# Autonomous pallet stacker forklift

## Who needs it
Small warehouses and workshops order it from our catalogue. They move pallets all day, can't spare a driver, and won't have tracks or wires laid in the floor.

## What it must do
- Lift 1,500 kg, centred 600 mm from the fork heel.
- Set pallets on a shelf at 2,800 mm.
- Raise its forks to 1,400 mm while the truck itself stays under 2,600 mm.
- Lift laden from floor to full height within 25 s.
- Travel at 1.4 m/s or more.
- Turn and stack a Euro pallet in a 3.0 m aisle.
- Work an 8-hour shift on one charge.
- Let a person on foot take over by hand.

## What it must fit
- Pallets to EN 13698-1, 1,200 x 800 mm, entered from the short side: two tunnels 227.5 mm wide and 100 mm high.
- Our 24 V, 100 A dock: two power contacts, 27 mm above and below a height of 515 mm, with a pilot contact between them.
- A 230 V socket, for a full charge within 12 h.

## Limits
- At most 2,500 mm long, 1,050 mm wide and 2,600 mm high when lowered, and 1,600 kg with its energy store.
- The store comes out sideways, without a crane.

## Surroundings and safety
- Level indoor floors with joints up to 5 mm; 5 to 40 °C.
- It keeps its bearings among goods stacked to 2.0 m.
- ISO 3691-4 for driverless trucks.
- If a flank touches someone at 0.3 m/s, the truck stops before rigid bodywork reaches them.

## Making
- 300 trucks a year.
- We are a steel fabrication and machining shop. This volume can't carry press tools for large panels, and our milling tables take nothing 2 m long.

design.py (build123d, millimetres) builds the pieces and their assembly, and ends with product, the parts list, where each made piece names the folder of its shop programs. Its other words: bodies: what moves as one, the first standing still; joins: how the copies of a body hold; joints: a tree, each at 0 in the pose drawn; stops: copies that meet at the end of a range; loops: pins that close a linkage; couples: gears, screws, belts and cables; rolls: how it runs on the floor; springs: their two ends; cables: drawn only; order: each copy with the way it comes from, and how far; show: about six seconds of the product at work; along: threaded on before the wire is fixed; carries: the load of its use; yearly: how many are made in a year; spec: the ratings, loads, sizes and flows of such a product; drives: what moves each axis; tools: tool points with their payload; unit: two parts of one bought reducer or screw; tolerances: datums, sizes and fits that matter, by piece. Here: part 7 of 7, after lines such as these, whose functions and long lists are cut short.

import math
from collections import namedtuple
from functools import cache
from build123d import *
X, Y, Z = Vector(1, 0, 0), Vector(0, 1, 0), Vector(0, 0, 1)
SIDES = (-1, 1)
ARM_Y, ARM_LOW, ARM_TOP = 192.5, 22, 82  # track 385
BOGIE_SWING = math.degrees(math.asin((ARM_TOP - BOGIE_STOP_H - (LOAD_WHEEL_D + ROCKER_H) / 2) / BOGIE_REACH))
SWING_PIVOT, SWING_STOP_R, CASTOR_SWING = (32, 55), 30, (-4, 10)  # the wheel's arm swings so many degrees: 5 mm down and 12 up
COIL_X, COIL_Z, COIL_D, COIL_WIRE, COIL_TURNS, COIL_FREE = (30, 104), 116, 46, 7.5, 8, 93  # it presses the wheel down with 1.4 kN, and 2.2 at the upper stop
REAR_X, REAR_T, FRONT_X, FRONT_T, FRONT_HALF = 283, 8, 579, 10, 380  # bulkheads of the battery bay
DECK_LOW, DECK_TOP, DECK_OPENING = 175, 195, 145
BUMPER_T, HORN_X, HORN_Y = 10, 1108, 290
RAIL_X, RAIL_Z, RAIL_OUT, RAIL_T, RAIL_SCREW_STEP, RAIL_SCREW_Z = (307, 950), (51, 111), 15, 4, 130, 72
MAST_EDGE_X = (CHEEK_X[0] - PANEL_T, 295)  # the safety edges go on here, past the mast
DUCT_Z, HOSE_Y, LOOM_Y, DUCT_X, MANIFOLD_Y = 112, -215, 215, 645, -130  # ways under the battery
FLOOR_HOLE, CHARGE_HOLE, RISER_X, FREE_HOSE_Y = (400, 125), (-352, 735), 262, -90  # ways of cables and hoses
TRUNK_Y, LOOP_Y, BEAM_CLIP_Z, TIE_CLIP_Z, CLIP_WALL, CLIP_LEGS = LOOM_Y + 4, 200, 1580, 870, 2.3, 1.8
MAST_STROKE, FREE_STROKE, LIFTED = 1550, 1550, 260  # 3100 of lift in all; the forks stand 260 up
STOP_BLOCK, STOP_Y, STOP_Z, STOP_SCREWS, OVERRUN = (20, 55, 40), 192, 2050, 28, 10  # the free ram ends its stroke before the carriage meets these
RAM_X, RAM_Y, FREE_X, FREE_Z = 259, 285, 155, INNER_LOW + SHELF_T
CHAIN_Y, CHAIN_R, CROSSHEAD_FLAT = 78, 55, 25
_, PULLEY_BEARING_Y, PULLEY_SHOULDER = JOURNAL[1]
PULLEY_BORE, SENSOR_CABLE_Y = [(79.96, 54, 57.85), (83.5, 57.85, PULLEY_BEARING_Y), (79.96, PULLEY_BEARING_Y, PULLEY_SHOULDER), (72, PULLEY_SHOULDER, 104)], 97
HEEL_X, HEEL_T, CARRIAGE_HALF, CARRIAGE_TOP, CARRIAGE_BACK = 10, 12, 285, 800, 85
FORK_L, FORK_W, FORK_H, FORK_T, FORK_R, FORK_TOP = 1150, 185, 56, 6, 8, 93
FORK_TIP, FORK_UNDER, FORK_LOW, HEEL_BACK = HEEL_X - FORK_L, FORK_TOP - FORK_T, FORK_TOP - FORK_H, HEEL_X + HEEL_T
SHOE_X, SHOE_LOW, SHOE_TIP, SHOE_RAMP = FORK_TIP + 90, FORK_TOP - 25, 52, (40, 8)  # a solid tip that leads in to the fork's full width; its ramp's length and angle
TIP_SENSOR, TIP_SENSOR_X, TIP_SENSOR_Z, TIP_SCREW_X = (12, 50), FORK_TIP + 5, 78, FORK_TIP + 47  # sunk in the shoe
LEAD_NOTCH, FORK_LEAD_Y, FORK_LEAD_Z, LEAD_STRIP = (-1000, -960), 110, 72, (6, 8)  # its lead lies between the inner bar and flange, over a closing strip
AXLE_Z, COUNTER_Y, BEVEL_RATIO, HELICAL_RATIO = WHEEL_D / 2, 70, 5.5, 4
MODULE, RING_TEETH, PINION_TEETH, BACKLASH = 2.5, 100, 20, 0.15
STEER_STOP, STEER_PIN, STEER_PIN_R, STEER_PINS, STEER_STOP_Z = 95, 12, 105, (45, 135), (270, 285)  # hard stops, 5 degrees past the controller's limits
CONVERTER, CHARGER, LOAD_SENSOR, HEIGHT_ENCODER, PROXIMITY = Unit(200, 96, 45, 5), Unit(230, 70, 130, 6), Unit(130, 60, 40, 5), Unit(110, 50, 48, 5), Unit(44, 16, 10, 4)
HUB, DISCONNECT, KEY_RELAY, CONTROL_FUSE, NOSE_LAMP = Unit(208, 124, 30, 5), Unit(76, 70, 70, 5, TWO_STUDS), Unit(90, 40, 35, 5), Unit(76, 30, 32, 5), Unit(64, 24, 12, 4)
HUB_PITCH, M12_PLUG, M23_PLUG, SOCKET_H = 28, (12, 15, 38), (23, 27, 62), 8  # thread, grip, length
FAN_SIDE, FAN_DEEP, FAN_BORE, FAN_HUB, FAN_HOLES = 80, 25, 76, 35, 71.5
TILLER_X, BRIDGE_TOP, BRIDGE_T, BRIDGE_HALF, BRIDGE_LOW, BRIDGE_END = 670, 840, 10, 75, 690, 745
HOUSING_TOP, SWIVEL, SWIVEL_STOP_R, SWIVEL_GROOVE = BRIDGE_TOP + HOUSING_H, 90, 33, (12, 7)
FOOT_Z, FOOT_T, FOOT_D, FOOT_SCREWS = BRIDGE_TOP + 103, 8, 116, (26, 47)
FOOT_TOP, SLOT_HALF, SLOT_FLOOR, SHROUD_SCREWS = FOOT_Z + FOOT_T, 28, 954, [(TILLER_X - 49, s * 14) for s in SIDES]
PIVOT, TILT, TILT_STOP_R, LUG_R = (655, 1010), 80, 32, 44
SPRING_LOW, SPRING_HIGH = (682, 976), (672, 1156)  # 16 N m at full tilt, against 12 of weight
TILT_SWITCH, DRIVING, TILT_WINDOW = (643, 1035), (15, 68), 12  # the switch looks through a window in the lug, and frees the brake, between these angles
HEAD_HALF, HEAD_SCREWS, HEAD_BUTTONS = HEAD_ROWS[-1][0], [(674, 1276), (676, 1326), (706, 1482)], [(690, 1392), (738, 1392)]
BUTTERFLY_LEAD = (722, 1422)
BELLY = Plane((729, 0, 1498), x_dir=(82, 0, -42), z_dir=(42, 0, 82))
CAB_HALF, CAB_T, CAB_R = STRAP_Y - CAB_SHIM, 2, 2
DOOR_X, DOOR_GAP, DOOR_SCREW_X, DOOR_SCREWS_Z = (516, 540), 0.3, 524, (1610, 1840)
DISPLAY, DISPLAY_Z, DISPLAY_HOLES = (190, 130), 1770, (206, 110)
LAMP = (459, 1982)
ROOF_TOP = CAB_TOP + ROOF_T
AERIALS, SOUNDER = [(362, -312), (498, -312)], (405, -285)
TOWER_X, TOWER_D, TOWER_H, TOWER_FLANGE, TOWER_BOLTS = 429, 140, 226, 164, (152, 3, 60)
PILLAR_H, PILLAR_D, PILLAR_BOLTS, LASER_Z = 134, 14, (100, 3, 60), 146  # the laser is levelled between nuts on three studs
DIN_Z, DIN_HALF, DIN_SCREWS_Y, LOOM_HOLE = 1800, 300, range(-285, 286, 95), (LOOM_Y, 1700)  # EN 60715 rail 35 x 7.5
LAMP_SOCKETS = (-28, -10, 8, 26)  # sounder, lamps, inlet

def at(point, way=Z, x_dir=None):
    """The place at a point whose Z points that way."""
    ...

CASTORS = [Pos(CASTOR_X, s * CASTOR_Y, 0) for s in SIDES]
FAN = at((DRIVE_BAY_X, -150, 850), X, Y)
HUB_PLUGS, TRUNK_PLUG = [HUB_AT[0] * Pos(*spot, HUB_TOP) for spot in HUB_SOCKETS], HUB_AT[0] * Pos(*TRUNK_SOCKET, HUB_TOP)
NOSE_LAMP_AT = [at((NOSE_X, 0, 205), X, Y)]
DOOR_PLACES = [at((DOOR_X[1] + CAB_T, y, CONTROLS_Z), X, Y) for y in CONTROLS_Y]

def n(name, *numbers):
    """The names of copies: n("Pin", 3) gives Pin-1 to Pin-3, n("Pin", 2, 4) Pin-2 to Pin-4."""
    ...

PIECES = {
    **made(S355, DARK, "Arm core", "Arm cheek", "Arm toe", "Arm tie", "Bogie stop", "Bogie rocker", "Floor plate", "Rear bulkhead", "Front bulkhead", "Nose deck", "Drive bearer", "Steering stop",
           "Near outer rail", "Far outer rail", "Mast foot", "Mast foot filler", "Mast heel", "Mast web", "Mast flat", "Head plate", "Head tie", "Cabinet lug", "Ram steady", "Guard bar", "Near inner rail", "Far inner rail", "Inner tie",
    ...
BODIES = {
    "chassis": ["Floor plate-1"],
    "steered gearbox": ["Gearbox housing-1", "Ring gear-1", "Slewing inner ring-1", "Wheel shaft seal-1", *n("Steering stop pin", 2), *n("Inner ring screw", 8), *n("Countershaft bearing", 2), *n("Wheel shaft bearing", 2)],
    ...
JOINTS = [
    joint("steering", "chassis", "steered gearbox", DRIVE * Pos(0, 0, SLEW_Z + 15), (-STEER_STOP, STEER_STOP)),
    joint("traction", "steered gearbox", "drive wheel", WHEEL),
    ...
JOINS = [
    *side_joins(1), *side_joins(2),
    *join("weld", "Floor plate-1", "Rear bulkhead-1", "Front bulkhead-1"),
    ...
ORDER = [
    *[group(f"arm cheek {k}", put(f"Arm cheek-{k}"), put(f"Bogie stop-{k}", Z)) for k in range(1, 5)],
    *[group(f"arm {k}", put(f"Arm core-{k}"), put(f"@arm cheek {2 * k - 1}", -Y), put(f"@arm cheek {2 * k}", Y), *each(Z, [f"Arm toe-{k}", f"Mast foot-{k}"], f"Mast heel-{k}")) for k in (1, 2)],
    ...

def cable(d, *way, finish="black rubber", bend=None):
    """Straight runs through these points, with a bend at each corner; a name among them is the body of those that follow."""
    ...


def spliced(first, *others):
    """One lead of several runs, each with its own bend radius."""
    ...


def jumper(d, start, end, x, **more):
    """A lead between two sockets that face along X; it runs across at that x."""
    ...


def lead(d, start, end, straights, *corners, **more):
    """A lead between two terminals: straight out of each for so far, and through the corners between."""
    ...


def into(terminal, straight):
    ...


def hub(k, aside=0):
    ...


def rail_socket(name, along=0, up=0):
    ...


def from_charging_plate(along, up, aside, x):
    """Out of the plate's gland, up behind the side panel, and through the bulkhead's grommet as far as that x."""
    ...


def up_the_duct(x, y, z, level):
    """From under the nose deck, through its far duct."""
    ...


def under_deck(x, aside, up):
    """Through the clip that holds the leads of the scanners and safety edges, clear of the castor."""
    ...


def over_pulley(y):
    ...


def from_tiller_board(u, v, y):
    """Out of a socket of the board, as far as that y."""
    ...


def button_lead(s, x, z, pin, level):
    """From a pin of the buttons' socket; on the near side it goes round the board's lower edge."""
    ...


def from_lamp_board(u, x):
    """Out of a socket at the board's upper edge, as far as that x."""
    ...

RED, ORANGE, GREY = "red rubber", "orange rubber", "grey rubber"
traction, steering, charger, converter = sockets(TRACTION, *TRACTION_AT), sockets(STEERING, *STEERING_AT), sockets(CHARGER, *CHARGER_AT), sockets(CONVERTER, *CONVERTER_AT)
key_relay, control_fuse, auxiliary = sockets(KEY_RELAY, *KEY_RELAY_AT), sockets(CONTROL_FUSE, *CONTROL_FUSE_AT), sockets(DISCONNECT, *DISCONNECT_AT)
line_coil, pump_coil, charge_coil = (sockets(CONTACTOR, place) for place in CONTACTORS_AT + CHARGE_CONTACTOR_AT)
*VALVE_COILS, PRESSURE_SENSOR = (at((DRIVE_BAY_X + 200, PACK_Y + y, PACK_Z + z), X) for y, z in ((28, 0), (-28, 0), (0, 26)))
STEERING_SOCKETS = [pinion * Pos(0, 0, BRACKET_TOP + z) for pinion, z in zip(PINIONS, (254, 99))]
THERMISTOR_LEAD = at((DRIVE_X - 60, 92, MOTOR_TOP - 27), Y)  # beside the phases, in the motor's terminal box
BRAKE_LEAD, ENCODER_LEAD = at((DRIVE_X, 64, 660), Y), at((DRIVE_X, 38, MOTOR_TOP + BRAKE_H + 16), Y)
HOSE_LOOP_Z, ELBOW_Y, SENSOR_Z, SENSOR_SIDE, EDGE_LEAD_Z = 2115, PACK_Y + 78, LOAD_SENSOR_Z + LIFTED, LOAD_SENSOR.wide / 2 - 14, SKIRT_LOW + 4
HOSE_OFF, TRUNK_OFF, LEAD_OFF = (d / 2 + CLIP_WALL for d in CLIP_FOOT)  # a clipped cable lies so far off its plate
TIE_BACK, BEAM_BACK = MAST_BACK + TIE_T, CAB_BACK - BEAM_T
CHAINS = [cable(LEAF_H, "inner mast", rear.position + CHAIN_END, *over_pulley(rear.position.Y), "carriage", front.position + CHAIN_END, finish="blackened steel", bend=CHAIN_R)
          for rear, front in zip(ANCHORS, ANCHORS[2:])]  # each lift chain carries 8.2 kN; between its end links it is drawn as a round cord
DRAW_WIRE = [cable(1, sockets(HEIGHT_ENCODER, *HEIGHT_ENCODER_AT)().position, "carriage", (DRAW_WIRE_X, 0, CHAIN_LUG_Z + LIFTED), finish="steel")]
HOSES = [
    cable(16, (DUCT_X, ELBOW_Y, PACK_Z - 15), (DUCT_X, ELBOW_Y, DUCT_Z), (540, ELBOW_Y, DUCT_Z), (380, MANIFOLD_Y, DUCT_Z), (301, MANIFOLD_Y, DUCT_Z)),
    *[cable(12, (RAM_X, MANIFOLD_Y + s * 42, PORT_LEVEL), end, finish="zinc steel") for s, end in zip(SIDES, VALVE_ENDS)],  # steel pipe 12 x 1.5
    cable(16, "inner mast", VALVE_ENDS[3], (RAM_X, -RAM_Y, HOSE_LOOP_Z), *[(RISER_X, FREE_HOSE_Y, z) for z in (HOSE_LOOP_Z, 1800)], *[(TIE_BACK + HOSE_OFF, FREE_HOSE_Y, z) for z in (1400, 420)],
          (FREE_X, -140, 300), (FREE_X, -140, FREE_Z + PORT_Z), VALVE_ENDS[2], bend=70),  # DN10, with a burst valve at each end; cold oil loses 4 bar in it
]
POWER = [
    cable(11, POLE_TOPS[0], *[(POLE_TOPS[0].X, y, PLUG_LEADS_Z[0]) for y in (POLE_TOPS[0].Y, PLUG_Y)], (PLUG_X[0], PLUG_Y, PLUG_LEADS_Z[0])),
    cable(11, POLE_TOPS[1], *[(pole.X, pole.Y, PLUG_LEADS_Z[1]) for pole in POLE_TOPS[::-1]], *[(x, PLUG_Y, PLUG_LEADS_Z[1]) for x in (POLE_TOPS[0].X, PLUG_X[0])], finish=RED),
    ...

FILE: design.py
SIGNALS = [
    lead(5, traction(-48), BRAKE_LEAD, (35, 15), finish=GREY),
    lead(4, traction(-24), THERMISTOR_LEAD, (25, 25), (665, 130, 480), finish=GREY),  # two cores
    lead(4, traction(48), line_coil(15), (15, 20), (695, 324, 590), finish=GREY),
    lead(4, traction(60), pump_coil(15), (20, 15), (700, 355, 650), finish=GREY),
    lead(5, traction(36), steering(50), (20, 25), finish=GREY),
    lead(5, traction(-60), VALVE_COILS[0], (45, 25), (814, 0, 500), finish=GREY),
    lead(5, traction(-36), VALVE_COILS[1], (45, 30), (820, 0, 515), finish=GREY),
    lead(6, traction(12), hub(11), (10, 30), finish=GREY),
    lead(4, key_relay(24), hub(9), (25, 10), finish=GREY),  # the key's pair
    lead(4, charger(15), key_relay(12), (15, 235), finish=GREY),
    lead(5, charger(40), hub(20), (30, 85), finish=GREY),  # mains present, and enable
    lead(4, auxiliary(15), hub(10), (15, 10), finish=GREY),
    lead(4, charge_coil(15), hub(18), (70, 385), finish=GREY),
    cable(4, *from_charging_plate(0, -7, 6, 615), *into(hub(19), 415), finish=GREY),  # pilot
    lead(4, PRESSURE_SENSOR, hub(21), (70, 70), finish=GREY),
    lead(2, FAN * Pos(36, -24, FAN_DEEP), hub(17, -1.5), (25, 25), (770, 130, 760), finish=RED),
    lead(2, FAN * Pos(36, -21, FAN_DEEP), hub(17, 1.5), (95, 410)),
    lead(5, ENCODER_LEAD, hub(8), (30, 40), finish=GREY),
    lead(5, STEERING_SOCKETS[1], hub(16), (25, 105), (905, 185, 395), finish=GREY),
    lead(3, at((TILLER_X + 53, 0, BRIDGE_TOP - 17), X), hub(15), (10, 10), finish=GREY),  # swivel encoder
    cable(3, "tiller foot", *[(TILT_SWITCH[0], y, TILT_SWITCH[1]) for y in (5, -1.8)], *[(x, -1.8, FOOT_TOP + 9) for x in (TILT_SWITCH[0], TILLER_X - 3)], "chassis", (TILLER_X - 3, -1.8, 795),
          (667, 135, 795), *into(hub(14), 15), finish=GREY, bend=6.8),  # three cores
    cable(5, *from_tiller_board(-14, 25, 8), (700, 8, 1340), (652, 0, 1270), (652, 0, 1070), "tiller foot", (669, 0, 1015), (TILLER_X + 2, 0, FOOT_Z), "chassis", (TILLER_X + 2, 0, 770),
          (672, 55, 770), *into(hub(13), 10), finish=GREY),
    cable(6, (1012, 301, 70), (1012, 275, 70), (1012, 275, 150), *under_deck(860, 3, -1.7), *up_the_duct(657, 222, 148, 190), (700, 222, 306), *into(hub(2), 35), finish=GREY),
    cable(6, (1012, -301, 70), (1012, -275, 70), (1012, -275, 150), *[(890, y, DECK_LOW - LEAD_OFF) for y in (-220, 120)], *under_deck(890, 0, 3.5), *up_the_duct(657, 215, 148, 245),
          (700, 320, 225), (755, 270, 320), *into(hub(1), 15), finish=GREY),
    cable(6, (921, 0, 70), (880, 0, 70), (880, 0, 150), *under_deck(880, -3, -1.7), *up_the_duct(657, 208, 148, 200), (710, 208, 296), *into(hub(0), 25), finish=GREY),
    cable(3, *[(x, 266, EDGE_LEAD_Z) for x in (HORN_X - 22, 1012)], (1012, 266, 150), *under_deck(860, 5, 3.5), *up_the_duct(657, 228, 148, 190), (720, 288, 301), *into(hub(3), 30)),
    cable(3, *[(x, -266, EDGE_LEAD_Z) for x in (HORN_X - 22, 1012)], (1012, -266, 150), (880, -200, 162), (880, -120, DECK_LOW - LEAD_OFF), *under_deck(880, -5, 3.5), *up_the_duct(657, 202, 148, 215),
          (720, 195, 286), *into(hub(4), 15)),
    cable(3, *into(NOSE_LAMP_AT[0] * at((0, -NOSE_LAMP.high / 2, 8), -Y), 28)[::-1], (868, 0, 165), *under_deck(868, 0, -6)[:2], (700, 193, 142), *up_the_duct(647, 212, 142, 240),
          (680, 288, 240), (715, 288, 306), *into(hub(7), 35)),  # nose lamp
    cable(6, (87, 20, 55), (200, 20, 55), *[(x, 20, ARM_TOP - LEAD_OFF) for x in (270, 345)], (FLOOR_HOLE[0], 60, 55), (*FLOOR_HOLE, 55), (*FLOOR_HOLE, DUCT_Z + 6), (540, 210, DUCT_Z + 6), *up_the_duct(632, 210, DUCT_Z + 6, 200),
          (632, 185, 300), *into(hub(5), 30), finish=GREY),
    cable(4, (276, -40, 810), (276, -40, 760), (276, 185, 760), (276, 185, DUCT_Z), (440, 185, DUCT_Z), (540, 218, DUCT_Z), *up_the_duct(630, 218, DUCT_Z, 215),
          (620, 290, 215), *into(hub(6), 25), finish=GREY),
    cable(13, *[(325, TRUNK_Y, z) for z in (DIN_Z - 30, LOOM_HOLE[1] + 19)], *[(BEAM_BACK - TRUNK_OFF, TRUNK_Y, z) for z in (LOOM_HOLE[1] - 12, 1600)], *[(REAR_X - TRUNK_OFF, TRUNK_Y, z) for z in (1540, DUCT_Z)], *up_the_duct(DUCT_X, 232, DUCT_Z, 200),
          (760, 232, 335), *into(TRUNK_PLUG * Pos(0, 0, M23_PLUG[2]), 40), bend=39),  # trunk
    *[cable(3, *[(x, s * 410, EDGE_LEAD_Z + 6) for x in (RAIL_X[1], 965)], (995, s * 405, EDGE_LEAD_Z), (1074, s * 335, EDGE_LEAD_Z), *[(x, s * (HORN_Y + 20), EDGE_LEAD_Z) for x in (1074, HORN_X - 22)])
      for s in SIDES],  # each side's three safety edges lie in series
    *[cable(3, *[(x, s * 440, EDGE_LEAD_Z + 2.5) for x in (MAST_EDGE_X[1], RAIL_X[0])]) for s in SIDES],
    spliced(cable(6, (375, 145, DIN_Z - 55), (375, 145, LOOM_HOLE[1]), *[(x, LOOM_Y - 7, LOOM_HOLE[1]) for x in (375, 270)], *[(BEAM_BACK - LEAD_OFF, LOOP_Y, z) for z in (1630, BEAM_CLIP_Z - 20)], finish=GREY),
            cable(6, (BEAM_BACK - LEAD_OFF, LOOP_Y, BEAM_CLIP_Z - 20), (RISER_X, LOOP_Y, 1400), "inner mast", (RISER_X, LOOP_Y, 650), *[(TIE_BACK + LEAD_OFF, SENSOR_CABLE_Y, z) for z in (650, TIE_CLIP_Z)], finish=GREY, bend=50),
            cable(6, "inner mast", *[(TIE_BACK + LEAD_OFF, SENSOR_CABLE_Y, z) for z in (TIE_CLIP_Z, 960)], (FREE_X + CHAIN_R, SENSOR_CABLE_Y, 1020), *over_pulley(SENSOR_CABLE_Y),
                  "carriage", (FREE_X - CHAIN_R, SENSOR_CABLE_Y, SENSOR_Z + 200), *[(HEEL_BACK + LEAD_OFF, 30, SENSOR_Z + z) for z in (90, LOAD_SENSOR.high / 2)], finish=GREY, bend=CHAIN_R)),
    *[cable(4, "carriage", *[(x, s * ARM_Y, TIP_SENSOR_Z + LIFTED) for x in (TIP_SENSOR_X + TIP_SENSOR[1], SHOE_X + 10)], (LEAD_NOTCH[1] - 6, s * FORK_LEAD_Y, TIP_SENSOR_Z + 3 + LIFTED),
            (35, s * FORK_LEAD_Y, FORK_LEAD_Z + LIFTED), (58, s * 92, FORK_LEAD_Z + 50 + LIFTED), (58, s * 92, SENSOR_Z - 15), (58, s * SENSOR_SIDE, SENSOR_Z - 15), finish=GREY) for s in SIDES],
]
TILLER_LEADS = [
    *[cable(2, *from_tiller_board(24.5, v, level), (752, level, 1410), (752, s * 26, 1410), *[(BUTTERFLY_LEAD[0], s * y, BUTTERFLY_LEAD[1]) for y in (26, HEAD_HALF + 1)]) for s, v, level in ((-1, -16.5, 2), (1, -1.5, 10))],
    *[cable(2, *from_tiller_board(24.5, 15.5 + s * 2, level), (700, level, 1425), (704, level - 4, 1450), BELLY.from_local_coords((0, level - 4, -33))) for s, level in ((-1, 12), (1, 8))],  # a pair for each contact
    *[button_lead(s, x, z + aside, pin, level) for s in SIDES for k, (x, z) in enumerate(HEAD_BUTTONS, 2 + s) for pin, level, aside in ((0, 2, -4), (k, 6, 4))],  # all share the return on pin 0
]
CABINET_LEADS = [
    *[jumper(5, rail_socket(*a), rail_socket(*b), x) for a, b, x in ((("Terminals", -28), ("Radio switch", 15), 425), (("Terminals", -10), ("Safety controller", 25), 446), (("Terminals", 10), ("Safety controller", 12), 454),
                                                                     (("Terminals", 28), ("Computer", 80), 462), (("Radio switch", -15, 6), ("Computer", 60, 6), 470))],
    jumper(4, rail_socket("Computer", 40), tuple(DOOR_PLACES[4].position - 42 * X), 472, finish=GREY),
    jumper(6, rail_socket("Computer", 20), (DOOR_X[1] - 35, -82, DISPLAY_Z), 460),
    *[jumper(4, rail_socket("Safety controller", along, -6), tuple(place.position - 42 * X), 482, finish=GREY) for along, place in zip((-40, 40, -25, 0), DOOR_PLACES)],
    cable(5, *from_lamp_board(LAMP_SOCKETS[3], 445), (445, *rail_socket("Computer", 0)[1:]), rail_socket("Computer", 0)),
    *[cable(4, *from_lamp_board(u, 490), (490, s * 60 - 190, 1860), (LAMP[0], s * 60 - 190, LAMP[1]), (LAMP[0], s * (CAB_HALF - 20), LAMP[1]), finish=GREY) for s, u in zip(SIDES, LAMP_SOCKETS[1:])],
    cable(4, *from_lamp_board(LAMP_SOCKETS[0], 435), (435, SOUNDER[1], 1900), (*SOUNDER, 1970), (*SOUNDER, ROOF_TOP - 24), finish=GREY),
    cable(6, (370, 145, DIN_Z + 55), (370, 145, 1900), (TOWER_X, 0, 2010), (TOWER_X, 0, ROOF_TOP + LASER_Z)),
    *[cable(3, (385, 145 + s * 15, DIN_Z + 55), (385, 145 + s * 15, 1900), (x, y + 30, 1950), (x, y, 2010), (x, y, ROOF_TOP - 9)) for s, (x, y) in zip(SIDES, AERIALS)],
]


product = {
    "name": "Autonomous pallet stacker forklift",
    "yearly": 300,
    "pieces": PIECES,
    "bodies": BODIES,
    "joins": JOINS,
    "joints": JOINTS,
    "stops": [
        {"joint": "mast lift", "at": 0, "between": ["Mast ram piston-1", "Mast ram foot-1"]},
        {"joint": "mast lift", "at": MAST_STROKE, "between": ["Mast ram piston-1", "Mast ram gland-1"]},
        {"joint": "fork lift", "at": -LIFTED, "between": ["Roller plate-1", "Ram shelf-1"]},
        {"joint": "free ram", "at": (FREE_STROKE - LIFTED) / 2, "between": ["Free ram piston-1", "Free ram gland-1"]},
        {"joint": "fork lift", "at": FREE_STROKE + OVERRUN - LIFTED, "between": ["Roller plate-1", "Carriage stop-1"]},
        *[{"joint": "steering", "at": s * STEER_STOP, "between": [f"Steering stop pin-{k}", "Steering stop-1"]} for k, s in enumerate(SIDES, 1)],
        *[{"joint": f"bogie {k}", "at": s * BOGIE_SWING, "between": [f"Bogie rocker-{2 * k}", f"Bogie stop-{2 * k}"]} for k in (1, 2) for s in SIDES],
        *[{"joint": f"castor arm {k}", "at": end, "between": [f"Castor arm-{k}", f"Castor fork-{k}"]} for k in (1, 2) for end in CASTOR_SWING],
        *[{"joint": "tiller swivel", "at": s * SWIVEL, "between": ["Swivel stop pin-1", "Tiller housing-1"]} for s in SIDES],
        *[{"joint": "tiller tilt", "at": angle, "between": ["Tiller lug-1", "Tilt stop pin-1"]} for angle in (0, TILT)],
    ],
    "loops": [{"between": ["gas spring rod", "tiller foot"], "at": [SPRING_LOW[0], 0, SPRING_LOW[1]], "axis": [0, 1, 0]}],

    "springs": [{"copy": f"Castor spring-{k}", "from": [f"castor arm {k}", list(castor.position + (COIL_X[0], 0, COIL_Z))], "to": [f"castor {k}", list(castor.position + (COIL_X[1], 0, COIL_Z))]} for k, castor in enumerate(CASTORS, 1)],
    "couples": [
        {"follows": "countershaft", "drive": "traction", "ratio": BEVEL_RATIO, "between": ["Gearbox countershaft-1", "Gearbox wheel shaft-1"], "unit": True},
        {"follows": "traction rotor", "drive": "countershaft", "ratio": -HELICAL_RATIO, "between": ["Gearbox input pinion-1", "Gearbox countershaft-1"], "unit": True},
        {"follows": "steering pinion", "drive": "steering", "ratio": -RING_TEETH / PINION_TEETH, "between": ["Steering pinion-1", "Ring gear-1"]},
        {"follows": "encoder pinion", "drive": "steering", "ratio": -RING_TEETH / PINION_TEETH, "between": ["Steering pinion-2", "Ring gear-1"]},
        {"follows": "fork lift", "drive": "free ram", "ratio": 2, "cable": True},  # by the lift chains
    ],
    "rolls": {"along": [1, 0, 0], "driven_by": "traction",
              "wheels": [["traction", "Drive tyre-1"], *[[f"load wheel {k}", f"Load wheel-{k}"] for k in range(1, 5)], *[[f"castor wheel {k}", f"Castor wheel-{k}"] for k in (1, 2)]]},
    "drives": [
        {"joint": "traction", "by": ["Traction motor stator-1", "Traction motor rotor-1"], "rated": 180, "peak": 600, "speed": 800, "brake": True, "with": "steering"},  # 1.6 m/s
        {"joint": "steering", "by": ["Steering motor-1", "Steering motor shaft-1"], "rated": 190, "peak": 300, "speed": 70},
        # The power pack drives the rams, and they have no brake: its check valve and the burst valves hold them
        # The speeds are those of 13.5 l/min, which its 3 kW give up to 115 bar; at the rated 150 bar its motor slows to 10 l/min, 120 and 51 mm/s
        {"joint": "mast lift", "by": ["Mast ram barrel-1", "Mast ram rod-1"], "rated": 21000, "peak": 22600, "speed": 160, "brake": True},  # both rams, at 150 and 160 bar
        {"joint": "free ram", "by": ["Free ram barrel-1", "Free ram rod-1"], "rated": 49700, "peak": 53000, "speed": 68, "brake": True},
    ],
    "tools": [{"on": "Fork blade-1", "at": [HEEL_X - 600, 0, FORK_TOP + LIFTED], "payload_kg": 1500}],
    "carries": [{"on": n("Fork blade", 2), "newtons": 14700}],
    # Rails. Power: battery, 24 V, 350 A peak, through the supply plug to the battery fuse holder and the minus bar; 35 mm2 both ways, the frame carries no current.
    #   On the battery's side of the disconnect (the red knob): the charger (35 A) over 50 A, and the charging plate (100 A) over 125 A and the charge contactor, which keeps its strips dead off the station.
    #   Every load lies behind the 400 A fuse and the disconnect, so the knob parts it from all three sources; the charge contactor and the charger's enable then drop too.
    #   Behind the line contactor, on the switched fuse holder: traction 300 A; pump 200 A, then the pump contactor; steering 40 A. Either contactor alone stops the lift.
    #   Control: 15 A fuse, key relay, converter (16 to 36 V in; 24 V, 10 A out, of which 5 are drawn), sensor hub, and by the trunk (2 x 2.5 mm2, CAN, Ethernet, two safety pairs, the key's pair) the cabinet's terminals.
    #   The key switch closes that relay, and so does one of the charger's mains-present contacts, with an hour's run-on for the fan; off the mains it drops at 80% of discharge.
    #   Mains: 230 V, 5 A, by the coiled cord under the lid to the double insulated charger. Its other contact makes the safety controller lock all drives while the cord is live.
    # Traction motor: traction controller, three phases of 25 mm2. Brake, line and pump contactor coils and both valve coils: its 2 A outputs, a two-core lead each.
    #   The motor's temperature sensor: its thermistor input, two cores. The controller cuts the current back from 130 C in the winding, and stops at 150.
    # Steering motor and its encoder: steering controller, one hybrid cable 3 x 4 mm2. Pump motor: pump contactor, 35 mm2.
    # Sensor hub, an M12 lead each: traction, steering, swivel and lift height encoders, mast and tilt switches, three safety scanners, the safety edges of each side, the charge contactor's coil,
    #   the pilot strip, the charger's contact and enable, the disconnect's auxiliary contact, the key relay's input, the nose lamp,
    #   the pressure sensor, by which the controller refuses an overload and limits height and speed, and the tiller board (CAN), which reads the butterflies, the buttons and the belly switch.
    #   The rear button lifts on the near side and lowers on the far side; either front button works the sounder as a horn. A butterfly's signal outside 0.5 to 4.5 V stops the truck.
    # Fan: sensor hub. It runs whenever the control rail is on, and blows the drive bay's air over the cells and out of the lid's vents: some 30 m3/h, where charging needs 17.
    #   The hub enables the charger and closes the charge contactor only while the fan draws its current.
    # Radio switch: navigation laser, aerials, and over the hanging loop and the far pulley the load sensor, which reads both fork tip sensors.
    # Safety controller: both emergency stops (two channels), the key's mode contacts and the reset button; scanners and safety edges by the hub. Through the hub it cuts the supply
    #   of the traction controller's outputs and the steering controller's enable: the contactors drop, the brake and the valves shut. Lamp board: lamps and sounder.
    "cables": CHAINS + DRAW_WIRE + HOSES + POWER + SIGNALS + TILLER_LEADS + CABINET_LEADS,
    "tolerances": {"Chain pulley": {"features": [{"at": [0, 0, PULLEY_BEARING_Y + 10], "d": PULLEY_BORE[0][0], "size": "H6"}]}},
    "order": ORDER,
    "show": [
        {"move": {"traction": -400}, "seconds": 1.2},
        {"move": {"free ram": (FREE_STROKE - LIFTED) / 2}, "seconds": 1.2},
        {"move": {"mast lift": 1200}, "seconds": 1},
        {"move": {"mast lift": 0}, "seconds": 0.8},
        {"move": {"free ram": 0}, "seconds": 0.8},
        {"move": {"traction": 0}, "seconds": 1},
        {"move": {"steering": 60, "tiller swivel": 60, "tiller tilt": 45}, "seconds": 0.7},
        {"move": {"steering": 0, "tiller swivel": 0, "tiller tilt": 0}, "seconds": 0.7},
    ],
    "spec": {"grams": 1400000, "volts": 24, "watts": 900, "run_hours": 8},
}
